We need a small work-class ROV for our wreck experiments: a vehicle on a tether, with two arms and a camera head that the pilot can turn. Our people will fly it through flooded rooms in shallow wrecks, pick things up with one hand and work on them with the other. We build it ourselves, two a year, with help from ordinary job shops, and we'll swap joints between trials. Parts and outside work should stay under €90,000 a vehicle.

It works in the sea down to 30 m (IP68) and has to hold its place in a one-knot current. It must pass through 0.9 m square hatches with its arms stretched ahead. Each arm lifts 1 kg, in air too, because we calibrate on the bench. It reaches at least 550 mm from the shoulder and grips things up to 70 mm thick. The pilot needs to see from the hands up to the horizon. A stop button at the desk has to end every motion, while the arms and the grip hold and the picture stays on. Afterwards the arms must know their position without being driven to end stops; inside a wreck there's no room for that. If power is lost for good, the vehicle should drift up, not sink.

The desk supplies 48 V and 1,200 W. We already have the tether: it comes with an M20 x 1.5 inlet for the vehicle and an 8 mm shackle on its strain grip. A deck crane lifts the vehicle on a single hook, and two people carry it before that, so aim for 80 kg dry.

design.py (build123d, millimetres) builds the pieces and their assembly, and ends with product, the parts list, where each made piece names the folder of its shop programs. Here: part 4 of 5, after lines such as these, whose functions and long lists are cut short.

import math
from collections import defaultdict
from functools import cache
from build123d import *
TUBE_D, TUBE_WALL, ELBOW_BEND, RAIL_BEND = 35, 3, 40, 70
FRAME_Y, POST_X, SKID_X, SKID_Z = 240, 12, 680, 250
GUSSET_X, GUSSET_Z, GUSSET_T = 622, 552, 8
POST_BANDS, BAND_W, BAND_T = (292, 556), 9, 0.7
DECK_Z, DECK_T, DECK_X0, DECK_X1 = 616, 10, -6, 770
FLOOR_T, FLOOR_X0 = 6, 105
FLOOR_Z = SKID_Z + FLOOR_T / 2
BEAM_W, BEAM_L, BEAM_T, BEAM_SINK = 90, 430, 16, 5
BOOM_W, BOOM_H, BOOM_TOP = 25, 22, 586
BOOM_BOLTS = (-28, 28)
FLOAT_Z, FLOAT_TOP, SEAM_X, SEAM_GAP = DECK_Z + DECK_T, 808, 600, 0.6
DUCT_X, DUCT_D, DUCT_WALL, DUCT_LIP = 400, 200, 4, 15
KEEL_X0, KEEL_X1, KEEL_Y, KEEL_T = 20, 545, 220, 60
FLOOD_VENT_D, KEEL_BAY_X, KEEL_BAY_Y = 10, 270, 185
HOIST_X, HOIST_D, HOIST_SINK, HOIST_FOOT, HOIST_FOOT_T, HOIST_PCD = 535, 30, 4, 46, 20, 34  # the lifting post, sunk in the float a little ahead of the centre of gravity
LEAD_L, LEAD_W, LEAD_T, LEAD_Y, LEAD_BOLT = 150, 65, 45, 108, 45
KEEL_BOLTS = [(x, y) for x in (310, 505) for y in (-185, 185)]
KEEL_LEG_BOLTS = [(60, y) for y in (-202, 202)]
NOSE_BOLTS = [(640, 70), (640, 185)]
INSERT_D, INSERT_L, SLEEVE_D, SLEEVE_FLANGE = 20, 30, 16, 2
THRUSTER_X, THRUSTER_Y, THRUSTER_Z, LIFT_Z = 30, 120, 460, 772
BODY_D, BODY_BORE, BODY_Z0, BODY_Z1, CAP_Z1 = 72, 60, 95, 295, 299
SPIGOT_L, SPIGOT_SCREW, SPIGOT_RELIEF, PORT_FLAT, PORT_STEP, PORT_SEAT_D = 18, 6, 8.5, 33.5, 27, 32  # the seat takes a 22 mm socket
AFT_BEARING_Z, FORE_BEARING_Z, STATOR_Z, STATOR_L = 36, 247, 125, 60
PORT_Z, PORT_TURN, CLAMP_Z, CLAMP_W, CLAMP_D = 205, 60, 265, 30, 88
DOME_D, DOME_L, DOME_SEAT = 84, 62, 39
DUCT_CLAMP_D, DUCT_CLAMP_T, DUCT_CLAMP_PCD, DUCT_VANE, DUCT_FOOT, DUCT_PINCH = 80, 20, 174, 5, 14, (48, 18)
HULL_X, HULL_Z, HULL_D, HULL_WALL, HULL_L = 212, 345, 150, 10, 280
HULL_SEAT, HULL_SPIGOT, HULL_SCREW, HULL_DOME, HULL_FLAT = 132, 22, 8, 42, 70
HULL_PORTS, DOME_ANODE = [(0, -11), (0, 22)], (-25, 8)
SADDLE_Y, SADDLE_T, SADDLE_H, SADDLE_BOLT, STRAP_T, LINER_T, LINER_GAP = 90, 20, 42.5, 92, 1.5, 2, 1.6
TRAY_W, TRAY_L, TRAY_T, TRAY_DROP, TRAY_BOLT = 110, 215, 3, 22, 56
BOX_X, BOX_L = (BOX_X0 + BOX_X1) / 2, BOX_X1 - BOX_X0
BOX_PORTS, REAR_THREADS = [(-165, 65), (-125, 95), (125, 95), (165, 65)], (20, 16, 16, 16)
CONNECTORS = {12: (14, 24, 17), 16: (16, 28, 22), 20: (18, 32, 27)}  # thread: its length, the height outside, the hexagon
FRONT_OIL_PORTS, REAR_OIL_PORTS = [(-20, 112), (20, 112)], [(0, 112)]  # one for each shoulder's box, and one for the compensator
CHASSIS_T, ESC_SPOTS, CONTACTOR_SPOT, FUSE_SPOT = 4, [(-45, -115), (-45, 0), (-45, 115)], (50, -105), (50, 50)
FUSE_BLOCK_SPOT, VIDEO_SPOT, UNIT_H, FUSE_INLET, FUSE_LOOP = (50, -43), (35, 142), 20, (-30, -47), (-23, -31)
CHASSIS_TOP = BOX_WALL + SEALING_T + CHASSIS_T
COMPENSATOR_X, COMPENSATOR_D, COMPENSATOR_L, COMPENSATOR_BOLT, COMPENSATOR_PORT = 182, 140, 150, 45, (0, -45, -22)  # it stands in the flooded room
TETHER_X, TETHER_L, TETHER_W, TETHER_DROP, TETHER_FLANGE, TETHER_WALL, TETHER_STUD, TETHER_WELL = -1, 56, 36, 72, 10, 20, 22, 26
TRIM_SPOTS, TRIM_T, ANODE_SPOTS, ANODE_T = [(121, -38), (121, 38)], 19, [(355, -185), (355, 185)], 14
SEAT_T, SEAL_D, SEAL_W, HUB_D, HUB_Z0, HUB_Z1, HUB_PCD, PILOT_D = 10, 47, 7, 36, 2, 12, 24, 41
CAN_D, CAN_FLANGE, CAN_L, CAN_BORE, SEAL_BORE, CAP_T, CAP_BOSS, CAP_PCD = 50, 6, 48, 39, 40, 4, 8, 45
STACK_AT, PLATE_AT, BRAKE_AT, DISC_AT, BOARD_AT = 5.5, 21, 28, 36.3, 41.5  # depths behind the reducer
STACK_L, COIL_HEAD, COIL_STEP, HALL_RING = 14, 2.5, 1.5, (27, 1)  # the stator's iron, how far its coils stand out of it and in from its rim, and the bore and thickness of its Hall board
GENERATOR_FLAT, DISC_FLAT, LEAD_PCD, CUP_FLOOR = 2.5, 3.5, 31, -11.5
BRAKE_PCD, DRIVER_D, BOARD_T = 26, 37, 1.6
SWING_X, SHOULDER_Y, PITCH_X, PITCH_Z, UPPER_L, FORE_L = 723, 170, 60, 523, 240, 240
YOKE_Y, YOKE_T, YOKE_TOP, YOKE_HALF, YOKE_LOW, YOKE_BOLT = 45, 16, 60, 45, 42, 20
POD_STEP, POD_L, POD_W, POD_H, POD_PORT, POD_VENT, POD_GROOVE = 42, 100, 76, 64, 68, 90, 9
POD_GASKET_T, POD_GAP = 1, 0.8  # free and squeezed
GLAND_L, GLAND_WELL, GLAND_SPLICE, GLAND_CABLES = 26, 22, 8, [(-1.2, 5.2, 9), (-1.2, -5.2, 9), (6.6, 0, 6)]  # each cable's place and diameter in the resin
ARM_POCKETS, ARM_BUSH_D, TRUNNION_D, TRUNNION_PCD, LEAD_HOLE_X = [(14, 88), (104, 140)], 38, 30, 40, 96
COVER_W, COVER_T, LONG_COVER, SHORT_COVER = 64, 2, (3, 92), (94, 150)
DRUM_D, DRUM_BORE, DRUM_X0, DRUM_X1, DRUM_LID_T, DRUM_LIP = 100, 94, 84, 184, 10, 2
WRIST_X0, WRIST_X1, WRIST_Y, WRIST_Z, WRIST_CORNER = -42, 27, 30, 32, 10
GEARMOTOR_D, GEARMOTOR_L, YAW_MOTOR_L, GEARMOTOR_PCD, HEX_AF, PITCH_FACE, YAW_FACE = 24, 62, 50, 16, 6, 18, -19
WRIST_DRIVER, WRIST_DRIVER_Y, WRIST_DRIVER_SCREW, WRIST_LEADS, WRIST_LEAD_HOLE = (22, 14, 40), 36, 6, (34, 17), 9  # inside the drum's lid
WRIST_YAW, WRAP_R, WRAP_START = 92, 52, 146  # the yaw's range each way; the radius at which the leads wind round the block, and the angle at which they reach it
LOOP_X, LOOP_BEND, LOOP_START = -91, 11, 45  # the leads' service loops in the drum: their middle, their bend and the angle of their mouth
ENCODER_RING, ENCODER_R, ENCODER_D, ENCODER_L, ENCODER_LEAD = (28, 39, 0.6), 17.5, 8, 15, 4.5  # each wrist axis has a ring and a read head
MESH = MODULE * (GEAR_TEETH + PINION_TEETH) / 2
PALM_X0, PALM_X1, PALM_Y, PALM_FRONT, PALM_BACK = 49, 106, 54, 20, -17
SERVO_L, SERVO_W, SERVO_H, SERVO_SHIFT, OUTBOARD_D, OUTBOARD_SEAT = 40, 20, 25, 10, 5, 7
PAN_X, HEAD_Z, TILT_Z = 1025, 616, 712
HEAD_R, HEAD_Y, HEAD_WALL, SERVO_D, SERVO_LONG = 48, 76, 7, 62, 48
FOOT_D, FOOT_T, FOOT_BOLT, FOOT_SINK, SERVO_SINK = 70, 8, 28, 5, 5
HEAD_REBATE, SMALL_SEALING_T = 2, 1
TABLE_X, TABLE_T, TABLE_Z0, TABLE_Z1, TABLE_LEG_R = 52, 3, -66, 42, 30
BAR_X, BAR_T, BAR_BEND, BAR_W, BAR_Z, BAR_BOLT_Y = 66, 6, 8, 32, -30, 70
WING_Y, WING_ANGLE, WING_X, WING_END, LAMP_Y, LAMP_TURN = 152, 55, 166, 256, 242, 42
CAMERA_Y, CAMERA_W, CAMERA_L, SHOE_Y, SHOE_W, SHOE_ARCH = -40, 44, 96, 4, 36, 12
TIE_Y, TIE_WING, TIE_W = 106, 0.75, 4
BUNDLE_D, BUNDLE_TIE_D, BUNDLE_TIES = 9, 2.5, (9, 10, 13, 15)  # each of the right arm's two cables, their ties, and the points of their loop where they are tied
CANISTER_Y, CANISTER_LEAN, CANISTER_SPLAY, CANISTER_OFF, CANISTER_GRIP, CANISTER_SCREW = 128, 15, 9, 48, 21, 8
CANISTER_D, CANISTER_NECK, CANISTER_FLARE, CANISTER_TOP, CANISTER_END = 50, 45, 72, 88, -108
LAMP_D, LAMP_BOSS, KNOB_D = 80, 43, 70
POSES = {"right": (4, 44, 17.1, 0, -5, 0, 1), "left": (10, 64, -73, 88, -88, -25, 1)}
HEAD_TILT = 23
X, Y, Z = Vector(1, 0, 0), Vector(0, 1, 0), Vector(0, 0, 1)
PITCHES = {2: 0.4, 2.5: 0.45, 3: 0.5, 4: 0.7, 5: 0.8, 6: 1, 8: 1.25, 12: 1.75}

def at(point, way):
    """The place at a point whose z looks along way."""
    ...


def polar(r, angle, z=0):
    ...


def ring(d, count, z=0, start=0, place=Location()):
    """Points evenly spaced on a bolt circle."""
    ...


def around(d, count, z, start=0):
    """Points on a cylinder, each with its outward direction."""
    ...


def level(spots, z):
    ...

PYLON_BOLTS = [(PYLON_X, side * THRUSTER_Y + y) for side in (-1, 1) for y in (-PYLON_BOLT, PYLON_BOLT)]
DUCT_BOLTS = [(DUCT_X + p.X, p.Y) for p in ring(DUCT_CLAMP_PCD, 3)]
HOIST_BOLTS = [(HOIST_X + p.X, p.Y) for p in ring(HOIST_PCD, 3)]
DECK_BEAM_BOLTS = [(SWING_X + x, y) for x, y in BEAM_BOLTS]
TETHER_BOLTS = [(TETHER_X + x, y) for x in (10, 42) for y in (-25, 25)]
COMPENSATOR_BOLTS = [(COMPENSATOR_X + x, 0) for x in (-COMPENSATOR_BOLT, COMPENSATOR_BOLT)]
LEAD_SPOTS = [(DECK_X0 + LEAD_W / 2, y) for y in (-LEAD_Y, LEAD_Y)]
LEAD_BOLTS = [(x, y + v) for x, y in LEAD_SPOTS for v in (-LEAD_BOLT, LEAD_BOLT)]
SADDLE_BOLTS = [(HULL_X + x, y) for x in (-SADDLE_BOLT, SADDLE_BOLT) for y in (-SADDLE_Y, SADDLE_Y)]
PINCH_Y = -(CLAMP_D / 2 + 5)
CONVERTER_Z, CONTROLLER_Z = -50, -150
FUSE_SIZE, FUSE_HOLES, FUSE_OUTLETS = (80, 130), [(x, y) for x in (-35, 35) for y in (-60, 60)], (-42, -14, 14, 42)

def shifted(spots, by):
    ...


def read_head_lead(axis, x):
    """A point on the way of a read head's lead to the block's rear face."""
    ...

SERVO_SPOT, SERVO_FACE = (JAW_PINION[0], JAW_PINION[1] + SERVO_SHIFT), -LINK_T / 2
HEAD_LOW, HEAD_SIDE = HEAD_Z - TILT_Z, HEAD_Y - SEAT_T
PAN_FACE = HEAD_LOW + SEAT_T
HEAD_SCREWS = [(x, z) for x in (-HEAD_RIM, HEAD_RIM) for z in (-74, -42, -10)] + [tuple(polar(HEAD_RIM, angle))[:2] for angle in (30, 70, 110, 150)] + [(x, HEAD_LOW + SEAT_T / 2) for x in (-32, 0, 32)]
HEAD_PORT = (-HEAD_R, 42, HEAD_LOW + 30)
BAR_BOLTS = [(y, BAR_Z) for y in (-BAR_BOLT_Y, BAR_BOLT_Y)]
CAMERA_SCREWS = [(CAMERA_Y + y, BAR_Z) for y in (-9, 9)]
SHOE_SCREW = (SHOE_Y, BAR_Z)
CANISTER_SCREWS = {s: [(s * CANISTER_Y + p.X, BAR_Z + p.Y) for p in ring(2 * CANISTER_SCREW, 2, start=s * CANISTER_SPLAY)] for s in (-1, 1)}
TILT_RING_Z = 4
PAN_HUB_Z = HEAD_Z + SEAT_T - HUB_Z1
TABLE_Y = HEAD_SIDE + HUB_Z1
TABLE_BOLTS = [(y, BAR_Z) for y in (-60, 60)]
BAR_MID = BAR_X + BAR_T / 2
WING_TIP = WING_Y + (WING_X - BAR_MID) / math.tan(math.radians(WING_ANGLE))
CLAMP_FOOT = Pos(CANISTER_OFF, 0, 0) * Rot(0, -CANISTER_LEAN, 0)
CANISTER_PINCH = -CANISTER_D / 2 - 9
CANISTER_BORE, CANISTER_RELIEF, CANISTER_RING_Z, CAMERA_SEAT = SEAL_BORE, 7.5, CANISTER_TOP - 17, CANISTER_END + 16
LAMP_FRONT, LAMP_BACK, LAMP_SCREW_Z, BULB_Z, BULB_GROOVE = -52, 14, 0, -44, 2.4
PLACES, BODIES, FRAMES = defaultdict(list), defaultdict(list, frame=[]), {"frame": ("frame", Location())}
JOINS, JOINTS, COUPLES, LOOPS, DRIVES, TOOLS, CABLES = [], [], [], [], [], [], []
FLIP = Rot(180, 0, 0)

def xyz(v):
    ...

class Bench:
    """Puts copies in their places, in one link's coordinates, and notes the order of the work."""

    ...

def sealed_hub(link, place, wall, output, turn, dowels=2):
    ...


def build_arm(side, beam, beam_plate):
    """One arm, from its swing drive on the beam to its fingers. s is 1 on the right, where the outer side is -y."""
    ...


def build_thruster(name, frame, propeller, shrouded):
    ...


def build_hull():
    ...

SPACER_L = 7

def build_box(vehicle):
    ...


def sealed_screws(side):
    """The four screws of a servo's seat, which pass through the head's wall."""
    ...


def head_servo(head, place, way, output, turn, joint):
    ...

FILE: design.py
def build_head():
    head = Bench("head", Pos(PAN_X, 0, TILT_Z), "head")
    housing, pan_seat = head.put("Head housing"), Pos(0, 0, PAN_FACE) * Rot(0, 180, 0)
    head_servo(head, pan_seat, [Z * 6, Y * 110], "frame", 0, "head pan")
    sealed_hub(head, pan_seat, housing, "frame", 0, dowels=1)  # the spigot centres it, and one dowel takes the servo's 14 N m
    head.put("Bulkhead connector", at(HEAD_PORT, -X), -X, 20)
    head.put("Connector nut", at(Vector(HEAD_PORT) + X * HEAD_WALL, X), X, 8)
    for way, name in ((-Y, "drive side"), (Y, "idle side")):
        side = head.aside(name, Rot(0, 0, 90 - 90 * way.Y) * Pos(0, HEAD_SIDE, 0))
        wall, tilt_seat = side.put("Head side"), at((0, 0, 0), Y)
        if way == -Y:
            head_servo(side, tilt_seat, -Y, "tilt table", HEAD_TILT, "head tilt")
            sealed_hub(side, tilt_seat, wall, "tilt table", HEAD_TILT, dowels=0)
        else:
            plug = side.aside("bearing", tilt_seat)
            plug.put("Tilt bearing")
            plug.put("Tilt O-ring", Pos(0, 0, TILT_RING_Z), Z, 10)
            side.take(plug, -Y, 30)
            sealed_screws(side.moved(tilt_seat))
            side.put("Tilt journal", tilt_seat * Rot(0, 0, -HEAD_TILT), Y, 20, "tilt table")
        side.put("Head gasket", Pos(0, HEAD_REBATE, 0) * Rot(90, 0, 0), -Y, 70)
        head.take(side, way, 70)
        head.screws("Countersunk screw M3x16", [way * HEAD_Y + Vector(x, 0, z) for x, z in HEAD_SCREWS], way)
    foot = head.moved(Pos(0, 0, BOOM_TOP - TILT_Z), "frame")
    foot.put("Pan foot", way=-Z, travel=20)
    foot.screws("Cap screw M4x20", ring(HUB_PCD, 6, PAN_HUB_Z - BOOM_TOP - 5), -Z)

    table = Bench("tilt table", head.frame * Rot(0, -HEAD_TILT, 0), "tilt table")
    bar, front = table.aside("crossbar"), BAR_X + BAR_T
    crossbar = bar.put("Crossbar")
    bar.put("Bar spacer", way=-X, travel=20)
    bar.each("Hexagon bolt M8x16", [(front, y, z) for y, z in BAR_BOLTS], X, 16)
    bar.put("Camera shoe", at((front, *SHOE_SCREW), X), X, 20)
    bar.screws("Cap screw M4x10", [(front + 4, *SHOE_SCREW)], X)
    bar.put("Camera", Pos(front, CAMERA_Y, BAR_Z), X, 60)
    bar.screws("Cap screw M4x12", [(BAR_X, y, z) for y, z in CAMERA_SCREWS], -X)
    bar.put("Lens", Pos(front + CAMERA_W / 2, CAMERA_Y, BAR_Z - 16) * FLIP, -Z, 20)
    table.put("Tilt table")
    table.take(bar, X, 150)
    table.screws("Button screw M5x12", [(TABLE_X, y, z) for y, z in TABLE_BOLTS], -X)
    tilted = head.moved(Rot(0, -HEAD_TILT, 0), table.body)
    tilted.take(table, X, 130)
    for way, screw in ((-Y, "Button screw M4x20"), (Y, "Button screw M4x12")):
        tilted.screws(screw, ring(HUB_PCD, 6, place=at(way * (TABLE_Y + TABLE_T), way)), way)
    for s, name in ((-1, "right"), (1, "left")):
        pod = tilted.aside(f"{name} canister", Pos(BAR_X, s * CANISTER_Y, BAR_Z) * Rot(s * CANISTER_SPLAY, 0, 0) * CLAMP_FOOT.inverse() * Pos(0, 0, -CANISTER_GRIP))
        can = pod.put("Canister")
        pod.put("Bullet camera", Pos(0, 0, CAMERA_SEAT), Z, 200)
        pod.put("Camera cushion", Pos(0, 0, CAMERA_SEAT + 56), Z, 130)  # the cap presses it 1.5 shorter
        pod.put("Dome port", Pos(0, 0, CANISTER_END + 4), -Z, 20, glue=can)
        cap = pod.aside("cap")
        cap.put("Canister cap")
        cap.put("Drive O-ring", Pos(0, 0, CANISTER_RING_Z), -Z, 20)
        cap.put("Small connector", Pos(0, 0, CANISTER_TOP), Z, 20)
        pod.take(cap, Z, 30)
        pod.put("Band clamp", Pos(0, 0, CANISTER_GRIP - 23) * Rot(0, 0, 90 + 90 * s), Z, 150, clamp=can)  # marks the canister's height under its clamp
        pod.put("Canister clamp", Pos(0, 0, CANISTER_GRIP), Z, 150, clamp=can)
        pod.screws("Cap screw M4x20", [(CANISTER_PINCH, 10, CANISTER_GRIP)], Y)
        pod.radial("Countersunk screw M3x10", around(CANISTER_D, 3, CANISTER_TOP - 9, 60))
        tilted.take(pod, -X, 40)
        tilted.screws("Button screw M5x16", [(front, y, z) for y, z in CANISTER_SCREWS[s]], X)
        lamp = tilted.aside(f"{name} lamp", Pos(WING_X + BAR_T / 2, s * LAMP_Y, BAR_Z) * Rot(-s * LAMP_TURN, 0, 0) * Rot(0, 0, 180) * Pos(-LAMP_BOSS, 0, -LAMP_SCREW_Z))
        shell = lamp.put("Lamp body")
        lamp.put("Thread insert", at((LAMP_BOSS, 0, LAMP_SCREW_Z), X), X, 15, press=shell)  # it is melted in
        lamp.put("Reflector lamp", Pos(0, 0, BULB_Z), -Z, 60)
        lamp.put("Lamp O-ring", Pos(0, 0, BULB_Z - BULB_GROOVE / 2), -Z, 20)
        lamp.put("Lamp knob", Pos(0, 0, LAMP_BACK + 4), Z, 20, glue=shell)
        tilted.take(lamp, X, 40)
        tilted.screws("Button screw M6x12", [(WING_X - BAR_T / 2, s * LAMP_Y, BAR_Z)], -X)
        wing = Pos(BAR_MID + TIE_WING * (WING_X - BAR_MID), s * (WING_Y + TIE_WING * (WING_TIP - WING_Y)), BAR_Z) * Rot(0, 0, -s * WING_ANGLE)
        for place in (Pos(BAR_MID, s * TIE_Y, BAR_Z), wing):
            tilted.wrap("Cable tie", place, "tied", tie=crossbar)
        FRAMES.update({f"{name} canister": (table.body, pod.frame), f"{name} lamp": (table.body, lamp.frame)})
    head.hinge("head pan", "frame", "head", Z, (-45, 45), 0, (0, 0, HEAD_LOW))
    head.hinge("head tilt", "head", table.body, -Y, (5, 95), HEAD_TILT)
    FRAMES.update({link.body: (link.body, link.frame) for link in (head, table)})
    return head

def build_vehicle():
    vehicle = Bench("vehicle", Location(), "frame")
    frame = vehicle.aside("weldment")
    deck, inner_y, heel_x = frame.put("Bottom deck", Pos(0, 0, FLOOR_Z - FLOOR_T)), FRAME_Y - ELBOW_BEND, POST_X + ELBOW_BEND
    bow, uprights = frame.put("Bow tube", at((SKID_X, -inner_y, SKID_Z), Y), X, 40, weld=deck), []
    for s in (-1, 1):
        skid = frame.put("Skid", Pos(heel_x, s * FRAME_Y, SKID_Z) * Rot(0, 90, 0), Y * s, 40, weld=deck)
        frame.put("Weld elbow", Pos(SKID_X - ELBOW_BEND, s * inner_y, SKID_Z) * Rot(0, 0, 45 * s - 45), (X + Y * s).normalized(), 40, weld=[bow, skid])
        heel = frame.put("Weld elbow", Pos(heel_x, s * FRAME_Y, SKID_Z + ELBOW_BEND) * Rot(90, 0, 180), -X, 40, weld=skid)
        post = frame.put("Stern post", Pos(POST_X, s * FRAME_Y, SKID_Z + ELBOW_BEND), Z, 40, weld=heel)
        rail = frame.put("Side rail", Pos(0, s * FRAME_Y, 0), (X + Z).normalized(), 60, weld=[skid, post])
        uprights += [post, rail, frame.put("Knee gusset", Pos(0, s * FRAME_Y + GUSSET_T / 2, 0) * Rot(90, 0, 0), (X + Z).normalized(), 40, weld=rail)]
    frame.put("Top deck", Pos(0, 0, DECK_Z), Z, 30, weld=uprights)
    vehicle.take(frame)
    vehicle.put("Lifting post", Pos(HOIST_X, 0, FLOAT_Z), Z, 30)
    vehicle.screws("Countersunk screw M6x20", level(HOIST_BOLTS, DECK_Z), -Z)
    for z in POST_BANDS:
        band = vehicle.moved(Pos(POST_X, -FRAME_Y, z) * Rot(0, 0, 90))
        band.wrap("Post clamp", Location(), "opened", clamp=uprights[0])
        band.put("Post clamp worm", way=-Y, travel=10)
    for piece, spots, height, screw in (("Trim weight", TRIM_SPOTS, TRIM_T, "Cap screw M6x25"), ("Anode", ANODE_SPOTS, ANODE_T, "Cap screw M6x20")):
        vehicle.each(piece, level(spots, FLOOR_Z), Z, 40)
        vehicle.screws(screw, level(spots, FLOOR_Z + height), Z)
    cradles = [Pos(HULL_X, y, HULL_Z) * Rot(90, 0, 0) for y in (-SADDLE_Y, SADDLE_Y)]
    for place in cradles:
        vehicle.put("Saddle", place, Z, 50)
    vehicle.take(build_hull(), [Z * 45, -X * 330])
    for place in cradles:
        band = vehicle.aside(f"strap at {place.position.Y:.0f}", place)
        strap = band.put("Hull strap")
        band.put("Strap liner", way=Z, travel=30, glue=strap)
        vehicle.take(band, [Z * 125, -X * 330])
    vehicle.screws("Cap screw M6x50", level(SADDLE_BOLTS, FLOOR_Z + SADDLE_H + STRAP_T), Z)
    build_box(vehicle)

    keel = vehicle.aside("keel")
    block = keel.put("Keel")
    for x, y in KEEL_BOLTS + KEEL_LEG_BOLTS:
        keel.put("Keel sleeve", Pos(x, y, DECK_Z - KEEL_T), -Z, 70, glue=block)
    vehicle.take(keel, [-Z * 2, -X * 600])
    vehicle.screws("Cap screw M8x70", level(KEEL_LEG_BOLTS, DECK_Z - KEEL_T - SLEEVE_FLANGE), -Z)
    vehicle.each("Lead brick", level(LEAD_SPOTS, DECK_Z - LEAD_T), Z, path=[-Z * 2, -X * 100])
    vehicle.each("Washer M8", level(LEAD_BOLTS, DECK_Z - LEAD_T), -Z, 20)
    vehicle.screws("Cap screw M8x55", level(LEAD_BOLTS, DECK_Z - LEAD_T - 1.6), -Z)
    vehicle.put("Compensator", Pos(COMPENSATOR_X, 0, FLOAT_Z), Z, 40)
    vehicle.screws("Cap screw M6x20", level(COMPENSATOR_BOLTS, DECK_Z), -Z)
    inlet, axis = vehicle.aside("inlet", Pos(TETHER_X, 0, DECK_Z)), (0, 0, -TETHER_DROP)
    well = inlet.put("Tether block")
    inlet.put("Tether connector", at(axis, -X), -X, 30)
    inlet.wrap("Tether potting", at(axis, X), "poured", glue=well)
    vehicle.take(inlet, -X, 100)
    vehicle.screws("Cap screw M6x20", level(TETHER_BOLTS, DECK_Z - TETHER_FLANGE), -Z)
    for name, y, propeller in (("right", -THRUSTER_Y, "Right propeller"), ("left", THRUSTER_Y, "Left propeller")):
        fitted = vehicle.moved(Location(Plane((THRUSTER_X, y, THRUSTER_Z), x_dir=Y, z_dir=X)))
        unit, body = build_thruster(name, fitted.frame * Rot(0, 0, math.copysign(PORT_TURN, y)), propeller, True)
        fitted.put("Thruster pylon", Pos(0, 0, CLAMP_Z), [-Y * 62, X * math.copysign(260, y)], clamp=body)
        vehicle.screws("Countersunk screw M6x20", [(x, v, FLOAT_Z) for x, v in PYLON_BOLTS if v * y > 0], Z)
        vehicle.take(unit, -X, 340)
        fitted.screws("Cap screw M5x25", [(13, PINCH_Y, CLAMP_Z + CLAMP_W / 2)], X)
        fitted.put("Thruster nose", Pos(0, 0, CAP_Z1), Z, 30)
        fitted.put("Washer M6", Pos(0, 0, CAP_Z1 + DOME_SEAT), Z, 30)
        fitted.screws("Cap screw M6x50", [(0, 0, CAP_Z1 + DOME_SEAT + 1.6)], Z)
    unit, _ = build_thruster("lift", Location(Plane((DUCT_X, 0, LIFT_Z), x_dir=Y, z_dir=-Z)), "Right propeller", False)
    vehicle.take(unit, Z, 200)
    vehicle.screws("Cap screw M5x30", level(DUCT_BOLTS, FLOAT_Z + DUCT_CLAMP_T), Z)

    beam = vehicle.aside("arm beam")
    plate = beam.put("Arm beam", Pos(SWING_X, 0, DECK_Z - BEAM_T))
    arms = [build_arm(side, beam, plate) for side in POSES]
    vehicle.take(beam, -Z, 130)
    vehicle.screws("Cap screw M8x20", level(DECK_BEAM_BOLTS, DECK_Z - BEAM_T + BEAM_SINK), -Z, [-Z * 40, X * 160])

    buoy = vehicle.aside("float")
    hull = buoy.put("Float")
    buoy.put("Duct liner", Pos(DUCT_X, 0, FLOAT_Z), -Z, 200, glue=hull)
    for spot in KEEL_BOLTS:
        buoy.put("Float insert", Pos(*spot, FLOAT_Z), -Z, 40, glue=hull)
    vehicle.take(buoy, Z, 220)
    vehicle.screws("Cap screw M8x90", level(KEEL_BOLTS, DECK_Z - KEEL_T - SLEEVE_FLANGE), -Z)
    for s, name in ((-1, "Right nose"), (1, "Left nose")):
        nose, spots = vehicle.aside(name.lower()), [(x, s * y) for x, y in NOSE_BOLTS]
        half = nose.put(name)
        for spot in spots:
            nose.put("Float insert", Pos(*spot, FLOAT_Z), -Z, 40, glue=half)
        vehicle.take(nose, Z, 200)
        vehicle.screws("Cap screw M8x25", level(spots, DECK_Z), -Z)
    for arm in arms:
        vehicle.take(arm, -Z, 30)
        vehicle.moved(arm.frame, arm.body).screws("Cap screw M4x30", ring(HUB_PCD, 6, place=Pos(-PITCH_X, 0, YOKE_TOP + 4)), -Z)
    vehicle.put("Head boom", way=-Z, travel=30)
    vehicle.screws("Cap screw M8x40", [(SWING_X + x, 0, BOOM_TOP - BOOM_H + 9) for x in BOOM_BOLTS], -Z, [-Z * 60, X * 420])
    vehicle.take(build_head(), Z, 200)
    vehicle.screws("Cap screw M5x25", [(PAN_X + x, 0, BOOM_TOP - BOOM_H + FOOT_SINK) for x in (-FOOT_BOLT, FOOT_BOLT)], -Z)
    return vehicle.steps


# ---------------------------------------------------------------- cables
# Rails
#   48 V, 30 A   breaker and insulation monitor at the surface -> tether -> pressure housing (converter, 11 A) -> thick tan hose -> contactor, pole 1 -> fuse block, 3 x 10 A -> thruster drivers, which draw 6 A each at most
#   24 V, 20 A   converter -> thick tan hose -> fuse board -> contactor, pole 2 -> fuse board -> right arm 10 A, left arm 10 A, head's servos 3 A, each with the CAN pair
#   24 V, 3 A    converter -> controller board; fuse board's inlet, ahead of the contactor, 2 A -> cameras, lamps and video multiplexer; it stays on when the drives are stopped
#   3.3 V        made on the controller board (inertial sensor, depth sensor, leak input) and on each driver board (encoder, Hall sensors)
# Loads
#   thruster motors   own driver in the box, thin tan hose: three phases, 6 A and 12 A at peak torque, on pins of 20 A; five cores for the Hall sensors
#   swing, pitch, elbow and roll   driver board under the drive's cap, with a bridge of 8 A peak, a motor plug of 5.5 A and two pins of 2 A for each pole of its supply; the motor takes 2.2 A at rated torque (1.6 in elbow and roll) and 3.7 at peak; it serves motor, Hall sensors, brake and the absolute encoder of the output; a moulded branch of the arm's harness
#   wrist gear motors   two-axis driver in the drum, 2 A, with a lead to each motor and to each axis' absolute encoder; it passes 24 V and CAN on to the jaw servo; jaw, pan and tilt servos have drivers built in; pan and tilt hang on branches of the head's harness
#   cameras and lamps   white harness: supply, three video lines and their return; the multiplexer in the box sends all three on one pair
#   stop button   at the pilot's desk; two tether cores put it in series with the contactor's coil and the controller's watchdog output; without 24 V the brakes fall in
# Pins
#   tether: 48 V 2; RS-485 2, stop loop 2, video 2      thick hose: 48 V 2, 24 V 2; CAN 2, coil 2, video 2      arm: 24 V on 2 x 2, CAN 2
# The tether with its float, the harnesses' moulded splices and the plugs on the cables' ends aren't drawn, and a branch starts at its trunk's socket
BLACK_CABLE, WHITE_CABLE, GREY_CABLE, TAN_HOSE, RED_WIRE, OIL_TUBE = "black rubber", "#e4dfcf plastic", "#8d8a80 plastic", "#8a7248 rubber", "#b02018 plastic", "#e6e0c8 plastic"
OIL_NIPPLE = Vector(COMPENSATOR_X, 0, FLOAT_Z) + COMPENSATOR_PORT


def cable(d, finish, *runs):
    """Each run is a frame's name and points in it; a point may bring its direction, else it heads from its neighbour to the next."""
    stops = []
    for name, *points in runs:
        body, frame = FRAMES[name]
        for p in points:
            p, way = p if isinstance(p, tuple) and len(p) == 2 else (p, None)
            here = (frame * Pos(p)).position
            stops.append([body, here, Vector() if way is None else (frame * Pos(Vector(p) + way)).position - here])
    for k, stop in enumerate(stops):
        before, after = stops[max(k - 1, 0)][1], stops[min(k + 1, len(stops) - 1)][1]
        stop[2] = stop[2] if stop[2].length else sum((v.normalized() for v in (stop[1] - before, after - stop[1]) if v.length), Vector())
    CABLES.append({"d": d, "finish": finish, "through": [[body, xyz(p), xyz(way.normalized())] for body, p, way in stops]})


def box_port(end, k, outside=True):
    """The mouth of a connector in the box's front (1) or rear (-1) wall, or its inner end."""
    (y, z), (stud, height, _) = BOX_PORTS[k], CONNECTORS[12 if end > 0 else REAR_THREADS[k]]
    return end * (BOX_L / 2 + (height if outside else -stud)), y, z


def oil_socket(end, port):
    """The mouth of an elbow on the box's front (1) or rear (-1) wall."""
    return end * (BOX_L / 2 + 12), port[0], port[1] + 13


def round_wrist(angle, z0, z1):
    """A lead's way from the drum's lid round the wrist block, as far as an angle."""
    count = math.ceil(abs(angle - WRAP_START) / 30)
    return [polar(WRAP_R, WRAP_START + (angle - WRAP_START) * k / count, z0 + (z1 - z0) * k / count) for k in range(count + 1)]


def through_lid(s, dy, dz):
    """A lead's place in the upper (1) or lower (-1) grommet of the drum's lid."""
    return [((DRUM_X1 - FORE_L - depth, WRIST_LEADS[0] + dy, s * WRIST_LEADS[1] + dz), X) for depth in (DRUM_LID_T, 0)]


def service_loop(s, r, angle, yaw):
    """A hairpin from the wrist driver round the roll drive's can, at radius r. It holds what the yaw can still wind up of a lead that ends
    at that angle on the block; the lead slides through its grommet, and the hairpin's spring draws it back."""
    wound = lambda turn: WRAP_R * abs(angle + turn - WRAP_START)
    end, side = LOOP_START + (max(wound(-WRIST_YAW), wound(WRIST_YAW)) - wound(yaw)) / (2 * r), WRIST_DRIVER[0] / 2
    count = math.ceil((end - LOOP_START) / 30)
    run = [LOOP_START + (end - LOOP_START) * k / count for k in range(count + 1)]

    def spot(x, turn, way):
        p = polar(r, s * turn)
        return (x, p.X, p.Y), Vector(0, -p.Y, p.X) * (s * way / r) if way else X

    return [((LOOP_X - LOOP_BEND, math.sqrt(r**2 - side**2), s * side), Z * s), *[spot(LOOP_X - LOOP_BEND, turn, 1) for turn in run],
            spot(LOOP_X, end + math.degrees(LOOP_BEND / r), 0), *[spot(LOOP_X + LOOP_BEND, turn, -1) for turn in run[::-1]]]


BUNDLE = [(696, -184, 320), (690, -236, 312), (650, -272, 290), (604, -270, 240), (560, -200, 208), (330, 0, 170), (170, 66, 50), (75, 5, 16), (45, -100, 12), (95, -205, 12), (235, -305, 12), (350, -330, 12), (440, -285, 34), (518, -282, 105), (598, -282, 255), (638, -283, 354), (662, -284, 420), (700, -284, 495)]


def bundle_place(k):
    """A point of the loop, with z along it and x across its two cables."""
    before, here, after = map(Vector, BUNDLE[k - 1:k + 2])
    ahead = (here - before).normalized() + (after - here).normalized()
    return Plane(here, x_dir=ahead.cross(Z - Y), z_dir=ahead)


def bundle_ties():
    """Each goes once round the loop's two cables, and ends in a short tail."""
    x, r = BUNDLE_D / 2, (BUNDLE_D + BUNDLE_TIE_D) / 2
    turn = [(0, r, -1), (x, r, -1), (x + r, 0, 0), (x, -r, 0), (-x, -r, 0), (-x - r, 0, 0), (-x, r, 1), (0, r + 1, 1), (1, r + 5, 1)]
    for k in BUNDLE_TIES:
        cable(BUNDLE_TIE_D, BLACK_CABLE, ("frame", *map(bundle_place(k).from_local_coords, turn)))


def arm_cables(side, s):
    shoulder, upper, drum, wrist = (f"{side} {link}" for link in ("shoulder", "upper arm", "drum", "wrist"))
    gland_y, gland_x, port = -s * (YOKE_Y + POD_PORT), -POD_W / 2 - POD_GAP - COVER_T - GLAND_L, box_port(1, 0 if s > 0 else 3)
    splice_x, onward_y = gland_x + GLAND_L - GLAND_SPLICE, gland_y + s * GLAND_CABLES[2][0]
    for shift, (y, z, d) in zip((0, 10), GLAND_CABLES):  # supply and CAN
        y += s * gland_y
        gland = shoulder, ((gland_x, s * y, z), X), ((splice_x, s * y, z), X)
        if s > 0:
            run = [(p.origin - p.x_dir * math.copysign(BUNDLE_D / 2, z), p.z_dir) for p in map(bundle_place, range(1, len(BUNDLE) - 1))]
            cable(d, BLACK_CABLE, ("box", (port, X)), ("frame", BUNDLE[0], *run), (shoulder, (gland_x - 34 - z, y, z - 30)), gland)
        else:
            cable(d, BLACK_CABLE, ("box", (port, X)), ("frame", (705 + shift, 190, 345), (700 + shift, 245, 410), (668 + shift, 272, 470)), gland)
    cable(5, BLACK_CABLE, ("box", (port, X)), ("frame", (690, -s * SHOULDER_Y, 350), (664, -s * SHOULDER_Y, 450), ((667, -s * SHOULDER_Y, 600), Z), ((667, -s * SHOULDER_Y, 668), Z), (678, -s * SHOULDER_Y, 698)), (f"{side} swing plug", ((0, 0, 0), -X)))
    cable(3, BLACK_CABLE, (shoulder, ((splice_x + 1, gland_y, 0), X), ((gland_x + GLAND_L, gland_y, 0), X), (-35, gland_y, 1), (-28.4, gland_y - s * 7, POD_GROOVE - 1), ((-28.4, gland_y - s * 18, POD_GROOVE), -Y * s), (-22, gland_y - s * 26, 4)), (f"{side} pitch plug", ((0, 0, 0), -X)))
    cable(6, BLACK_CABLE, (shoulder, ((splice_x, onward_y, 0), -X), ((gland_x, onward_y, 0), -X), (gland_x - 20, gland_y + s * 34, 0), (-70, 0, -5), (-48, s * 66, -2), (-14, s * 72, 0), ((0, s * 48, 0), -Y * s)),
          (upper, ((0, s * 24, 0), -Y * s), (20, s * 2, 0), (68, s * 2, -4), ((LEAD_HOLE_X, s * 30, -4), Y * s), (122, s * 64, -6), (180, s * 80, -8)), (f"{side} elbow plug", ((0, 0, 0), -X)))
    cable(4, BLACK_CABLE, (f"{side} elbow plug", ((0, 0, 0), X)), (f"{side} forearm", (-30, s * 76, -12), (-6, s * 66, -34), (28, s * 36, -38), (62, -s * 10, -44)), (drum, (-146, -s * 14, -54), (-85, 26, -48), (-52, 50, -24), (-48, 32, -6), (-54, 19, 0)), (f"{side} roll plug", ((0, 0, 0), -X)))
    yaw, (y, z), tail = POSES[side][4], WRIST_LEADS, PITCH_FACE - GEARMOTOR_L
    for axis, dz, angle, r in (("yaw", 2, 140, 41), ("pitch", -2, 188, 37)):
        cable(1.6, BLACK_CABLE, (drum, *service_loop(1, r, angle + 15, yaw), *through_lid(1, 0, dz), *round_wrist(angle + yaw, z + 2 * dz, z + 5 * dz)[1:]), (wrist, *[(read_head_lead(axis, x), X) for x in (WRIST_X0 - 2, -ENCODER_D / 2)]))
    cable(2.5, BLACK_CABLE, (drum, ((LOOP_X + 7, y + 1.5, WRIST_DRIVER[0] / 2), Z), *through_lid(1, 1.5, 0), (-47, 29, 10), (-50, 22, 2), (-54, 19, 0)), (f"{side} roll plug", ((0, 0, 0), -X)))
    cable(2.5, BLACK_CABLE, (drum, *service_loop(1, 33, 180, yaw), *through_lid(1, -1.5, 0), *round_wrist(172 + yaw, 19, 24)), (wrist, ((WRIST_X0, 0, 25), X), ((-MESH - GEARMOTOR_D / 2, 0, 25), X)))
    cable(2.5, BLACK_CABLE, (drum, *service_loop(-1, 37, 270, yaw), *through_lid(-1, 0, 1.4), *round_wrist(245 + yaw, -15, -2)), (wrist, (-14, tail - 14, 0), ((-3, tail, 0), Y)))
    cable(2.5, BLACK_CABLE, (drum, *service_loop(-1, 41, 270, yaw), *through_lid(-1, 0, -1.4), *round_wrist(245 + yaw, -19, -6)), (wrist, (-10, tail - 16, -5), (11, tail - 12, -4)),
          (f"{side} hand", (30, -48, -10), (38, -34, -20), (38, -12, -12), ((PALM_X0, 0, -4), X), ((SERVO_SPOT[0] - SERVO_W / 2, -1, -4), X)))
    vent = -s * (YOKE_Y + POD_VENT)
    cable(5, OIL_TUBE, (shoulder, ((13, vent, POD_H / 2 + 12), X), (42, vent + s * 6, 44), (56, vent + s * 34, 50), (50, -s * 55, 68), (48, s * 20, 70), (34, s * 62, 58)),
          ("frame", (770, -s * 70, 562), (700, -s * 50, 580), (662, -s * 26, 540)), ("box", (oil_socket(1, FRONT_OIL_PORTS[s < 0]), -Z)))
    for joint in ("swing", "pitch", "elbow", "roll"):
        drive, top, coils = f"{side} {joint}", -BOARD_AT - BOARD_T, -STACK_AT - STACK_L - COIL_HEAD
        cable(1.6, RED_WIRE, (drive, ((0.5, LEAD_PCD / 2, coils), -Z), ((0.5, LEAD_PCD / 2, -BRAKE_AT - 8), -Z), (3, 15, -BOARD_AT + 3), ((6.4, 11, -BOARD_AT), -Z)))
        cable(1, GREY_CABLE, (drive, ((-0.8, LEAD_PCD / 2, coils), -Z), ((-0.8, LEAD_PCD / 2, -BRAKE_AT - 6), -Z), (-3, 14.5, -BOARD_AT + 3), ((-10, 10, -BOARD_AT), -Z)))  # Hall sensors
        cable(1.2, RED_WIRE, (drive, ((4, -14, -BRAKE_AT - 8), -Z), ((1, -11, -BOARD_AT), -Z)))
        cable(1.6, RED_WIRE, (drive, ((8.9, -6.9, top), -Z), (6, -4.5, top - 3), ((2.5, -2, -CAN_L), -Z)))


def head_cables():
    rear = Vector(HEAD_PORT) - X * CONNECTORS[12][1]
    cable(7, BLACK_CABLE, ("box", (box_port(1, 2), X)), ("frame", (700, 110, 380), (720, 50, 520), (800, 26, 590), (880, 30, 606)), ("head", (rear - X * 28 - Z * 12), (rear, X)))
    cable(8, WHITE_CABLE, ("box", (box_port(1, 1), X)), ("frame", (696, -100, 385), (710, -70, 500), (790, -95, 575), (850, -112, 562), (940, -98, 530), (987, -52, 548), (980, -30, 600)),
          ("head", (-68, -40, -20), (-48, -46, 50)), ("tilt table", (10, -40, 92), (70, CAMERA_Y, 88), ((BAR_X + BAR_T + 22, CAMERA_Y, BAR_Z + CAMERA_L - 16), -Z)))
    inner = Vector(HEAD_PORT) + X * CONNECTORS[12][0]
    cable(3, RED_WIRE, ("head", (inner, X), (-18, 44, -62), ((0, SERVO_D / 2, -62), -Y)))
    cable(3, RED_WIRE, ("head", (inner, X), (-18, 40, -46), (-4, 14, -8), ((0, SERVO_LONG - HEAD_SIDE, 0), -Y)))
    splice = (BAR_X + 30, -12, 22)
    cable(5, BLACK_CABLE, ("head", ((-68, -40, -20), Z), (-72, 6, 10), (-56, 50, 46)), ("tilt table", (0, 50, 88), (60, 0, 92), (BAR_X + 30, -10, 56), (splice, -Z)))
    for s, side in ((-1, "right"), (1, "left")):
        ridge = BAR_Z + BAR_W / 2
        lead = [(BAR_X + 28, 10, 0), (BAR_X + 18, 70, ridge - 3)] if s > 0 else [(BAR_X + 55, -20, -8), (BAR_X + 60, -52, -44), (BAR_X + 30, -86, -34)]
        for finish, lift in ((WHITE_CABLE, 3), (GREY_CABLE, 8)):
            run = [(x, y, z + lift) for x, y, z in [*lead, (BAR_X + 11, s * 135, ridge), (118, s * 185, ridge), (WING_X - 8, s * 214, ridge + 4)]]
            cable(4 if lift < 5 else 3, finish, ("tilt table", (splice, -Z), *run), (f"{side} lamp", (50, 0, 40 + lift), (24, 0, 60 + lift), ((0, 0, 36), -Z), ((0, 0, -6), -Z)))
        cable(4, BLACK_CABLE, ("tilt table", (splice, Z), (BAR_X + 16, s * 30 - 6, 84), (58, s * 80, 112)), (f"{side} canister", (0, -s * 10, CANISTER_TOP + 48), ((0, 0, CANISTER_TOP + 26), -Z)))
        cable(3, RED_WIRE, (f"{side} canister", ((0, 0, CANISTER_TOP - 8), -Z), ((0, 0, CAMERA_SEAT + 56), -Z)))


def lay_cables():
    hull_y, power_y, port = HULL_L / 2 + HULL_DOME + CONNECTORS[20][1], HULL_PORTS[0][1], ((0, -PORT_FLAT - CONNECTORS[16][1], PORT_Z), -Y)
    cable(12, BLACK_CABLE, ("frame", *[((TETHER_X + x, 0, DECK_Z - TETHER_DROP), X) for x in (TETHER_STUD, TETHER_L)], (106, 2, 514), (118, 16, 440), (110, 120, 356), (140, 225, 340), (184, 256, 337), ((HULL_X, hull_y, HULL_Z + power_y), -Y)))
    cable(11, TAN_HOSE, ("frame", ((HULL_X, -hull_y, HULL_Z + power_y), -Y), (238, -246, 374), (282, -214, 410), (330, -186, 372)), ("box", (box_port(-1, 0), X)))
    cable(8, TAN_HOSE, ("right thruster", port), ("frame", (224, -204, 392), (256, -212, 340), (310, -190, 330)), ("box", (box_port(-1, 1), X)))
    cable(8, TAN_HOSE, ("left thruster", port), ("frame", (240, 204, 395), (290, 190, 352), (335, 145, 346)), ("box", (box_port(-1, 2), X)))
    cable(8, TAN_HOSE, ("lift thruster", port), ("frame", ((KEEL_BAY_X + 15, 0, LIFT_Z - PORT_Z), -X), ((KEEL_BAY_X - 17, 0, 535), -Z), (290, 10, 470), (326, 36, 400), (328, 110, 345), (345, 162, 324)), ("box", (box_port(-1, 3), X)))
    for name in ("right", "left", "lift"):
        cable(3, RED_WIRE, (f"{name} thruster", ((0, CONNECTORS[16][0] - PORT_FLAT, PORT_Z), Y), (8, -13, PORT_Z - 3), ((16, -16, STATOR_Z + STATOR_L + 8), -Z)))
    near, far = HULL_SPIGOT + HULL_DOME - CONNECTORS[20][0], HULL_SPIGOT - HULL_L - HULL_DOME + CONNECTORS[20][0]
    converter, controller = -TRAY_DROP + 13, -TRAY_DROP + SPACER_L + BOARD_T
    cable(5, RED_WIRE, ("tray", ((0, power_y, far), Z), (14, 24, -200), (14, 24, -100), ((14, converter, CONVERTER_Z - 20), -Y)))
    cable(5, RED_WIRE, ("tray", ((0, power_y, far), Z), (-14, 32, -200), (-14, 32, -20), ((0, power_y, near), Z)))
    cable(5, RED_WIRE, ("tray", ((14, converter, CONVERTER_Z + 20), Y), (10, 14, -14), ((0, power_y, near), Z)))
    cable(2, RED_WIRE, ("tray", ((-14, converter, CONVERTER_Z + 20), Y), (-14, 14, -60), (-20, 10, -92), ((-20, controller, CONTROLLER_Z + 46), -Y)))
    cable(3, GREY_CABLE, ("tray", ((20, controller, CONTROLLER_Z + 46), Y), (20, 14, -76), (8, 10, -10), ((0, power_y, near), Z)))
    cable(2, GREY_CABLE, ("tray", ((0, HULL_PORTS[1][1], far + CONNECTORS[12][0] - CONNECTORS[20][0]), Z), (14, 14, -222), ((20, controller, CONTROLLER_Z - 47), -Y)))
    cable(3, GREY_CABLE, ("tray", ((0, power_y, far), Z), (-14, 12, -222), ((-20, controller, CONTROLLER_Z - 47), -Y)))
    cable(1.5, GREY_CABLE, ("tray", ((-31, controller, CONTROLLER_Z - 40), Y), (-46, 2, -204), (-40, -14, -228), (-20, -50, -230), (0, HULL_WALL + 1 - HULL_D / 2, -230)))  # the leak probe's bared ends
    floor = CHASSIS_TOP
    contactor, fuses = Vector(*CONTACTOR_SPOT, floor + 52), floor + SPACER_L + BOARD_T
    inlet, bus = (box_port(-1, 0, False), X), (FUSE_SPOT[0] + 18, FUSE_SPOT[1] + 57, fuses)
    board_in, loop = (Vector(*spot, fuses) for spot in shifted([FUSE_INLET, FUSE_LOOP], FUSE_SPOT))
    cable(5, RED_WIRE, ("box", inlet, (-12, -144, 88), (contactor + (-12, -14, 0), -Z)))  # 48 V to the contactor's first pole
    cable(5, RED_WIRE, ("box", inlet, (-30, -120, 92), (12, -20, 70), (board_in + X * 4, -Z)))  # 24 V to the fuse board
    cable(2, RED_WIRE, ("box", inlet, (-20, -176, 56), (contactor + (0, -23, -22), Y)))  # its coil
    for y, top, pin in ((14, 74, 0), (-14, 86, 7)):  # from the board through the second pole, and back for the drives
        cable(5, RED_WIRE, ("box", (contactor + (12, y, 0), Z), (48, -46, top), (loop + Y * pin, -Z)))
    cable(3, GREY_CABLE, ("box", inlet, (-40, -110, 100), (10, 60, 96), (bus, -Z)))  # CAN
    video, block = Vector(*VIDEO_SPOT, floor + UNIT_H), Vector(*FUSE_BLOCK_SPOT, floor + UNIT_H)
    cable(3, GREY_CABLE, ("box", inlet, (-50, -100, 106), (0, 110, 100), (video - X * 10, -Z)))  # video to the tether
    cable(4, GREY_CABLE, ("box", (video + X * 10, Z), (56, 70, 100), (64, -100, 104), (box_port(1, 1, False), X)))  # video from the three cameras
    cable(2, RED_WIRE, ("box", ((FUSE_SPOT[0] + 32, FUSE_SPOT[1] + FUSE_OUTLETS[0], fuses), Z), (62, 76, 58), (video + Y * 10, -Z)))
    cable(5, RED_WIRE, ("box", (contactor + (-12, 14, 0), Z), (42, -68, 80), (block + X * 8, -Z)))
    for k, (x, y) in zip((1, 3, 2), ESC_SPOTS):
        cable(4, RED_WIRE, ("box", (block + (-12, y / 12, 0), Z), (6, (y + FUSE_BLOCK_SPOT[1]) / 2 - 12, 70), ((x + 10, y - 25, floor + 26), -Z)))
        cable(2, GREY_CABLE, ("box", (bus, Z), (10, (y + 140) / 2, 62), ((x + 10, y + 25, floor + 26), -Z)))
        cable(5, RED_WIRE, ("box", ((x - 8, y + 25, floor + 26), Z), (-70, (y + BOX_PORTS[k][0]) / 2, 80), (box_port(-1, k, False), -X)))
    for k, y in zip((1, 0, 2, 3), FUSE_OUTLETS):
        cable(4, RED_WIRE, ("box", ((FUSE_SPOT[0] + 32, FUSE_SPOT[1] + y, fuses), Z), (84, (FUSE_SPOT[1] + y + BOX_PORTS[k][0]) / 2, 80), (box_port(1, k, False), X)))
    cable(5, OIL_TUBE, ("box", (oil_socket(-1, *REAR_OIL_PORTS), Z)), ("frame", (366, -24, 416), (280, -45, 470), (200, -45, 540), (OIL_NIPPLE, Z)))
    for side, s in (("right", 1), ("left", -1)):
        arm_cables(side, s)
    bundle_ties()
    head_cables()


# ---------------------------------------------------------------- pieces
AL, SHEET, STEEL, ACETAL = "aluminium 6061-T6", "aluminium 5052-H32", "stainless steel 316", "acetal (POM)"
FOAM = "foam"  # rigid closed-cell PVC of 130 kg/m3, sealed by its thick epoxy paint
RED, BLACK, BLUE, BEIGE, PLASTIC = "#dd1c0c paint", "#151515 paint", "#0b5c96 paint", "#c9bf9c paint", "black plastic"
HARD_BLACK = "black anodised aluminium"
MADE = {
    (FOAM, RED): "Float, Left nose, Right nose, Keel",
    ("PVC", PLASTIC): "Duct liner",
    (AL, BLACK): "Stern post, Skid, Bow tube, Side rail, Knee gusset, Top deck, Bottom deck, Arm beam, Head boom, Tether block, Thruster cap, Thruster pylon, Duct clamp, Box end, Rear box end, Box rim, "
    "Large motor housing, Small motor housing, Drive cap, Shoulder top, Drive cheek, Idler cheek, Pod lid, Pod plate, Gland plate, Pod gland, Right upper arm, Left upper arm, Long cover, Short cover, Under cover, "
    "Elbow cheek, Elbow knuckle, Cross plate, Forearm drum, Drum lid, Fork cheek, Wrist block, Wrist hub, Palm, Palm cover, Finger, Bar spacer",
    (AL, BLUE): "Thruster body, Thruster tail",
    (AL, BEIGE): "Head housing, Head side, Pan foot",
    (AL, "#3a2a20 paint"): "Canister clamp",
    (AL, "aluminium"): "Bearing plate, Large front plate, Small front plate, Box chassis, Canister, Canister cap, Jaw link",
    (AL, HARD_BLACK): "Pressure tube, End dome, Lifting post",
    (SHEET, BLACK): "Box trough, Box lid, Crossbar",
    (SHEET, BEIGE): "Tilt table",
    (SHEET, "aluminium"): "Board tray",
    (STEEL, "stainless steel"): "Float insert, Keel sleeve, Pod sleeve, Thruster shaft, Guard spoke, Large guard ring, Middle guard ring, Small guard ring, Large rotor shaft, Small rotor shaft, Output hub, "
    "Sense rod, Shoulder trunnion, Elbow cap, Yaw trunnion, Tilt journal, Pinion",  # the pinions are of cold-drawn bar, 135 MPa at their roots at peak torque
    (STEEL, BLACK): "Hull strap",
    ("phosphor bronze", "bronze"): "Yaw gear, Jaw gear",  # the yaw gear is set on its cheek with an insulating compound, the jaw gears on acetal; each has an anode close by
    (ACETAL, PLASTIC): "Thruster nose, Saddle, Shoulder bush, Elbow bush, Yaw bush, Pitch bush, Jaw bush, Crank bush, Pin sleeve, Wrist journal, Shoulder pod, Tilt bearing, Camera shoe",
    ("PA12", PLASTIC): "Right propeller, Left propeller, Lamp body, Lamp knob",
    ("PETG", "#0b5c96 plastic"): "Shroud",
    ("rubber NBR", "black rubber"): "Box gasket, Lid gasket, Plate gasket, Head gasket",
    ("rubber NBR", "#b8b8b0 rubber"): "Jaw pad",
    ("FR4", "green"): "Driver board, Controller board, Fuse board",
}
# Screws are A4-80, and go in with a threadlocker that also seals; dowels are pressed in with retaining compound
SCREW_KINDS = {"Cap screw": "ISO4762", "Button screw": "ISO7380", "Countersunk screw": "ISO10642"}

def male(d, length, pitch=None):
    return [{"male": True, "d": d, "pitch": pitch or PITCHES[d], "from": [0, 0, 0], "to": [0, 0, -length]}]


def female(points, d, along, pitch=None):
    return [{"male": False, "d": d, "pitch": pitch or PITCHES[d], "from": xyz(p), "to": xyz(Vector(p) + along)} for p in points]


def bought(name, finish=None, grams=None, threads=None, material=None):
    return {"bought": name} | {k: v for k, v in dict(finish=finish, grams=grams, threads=threads, material=material).items() if v}
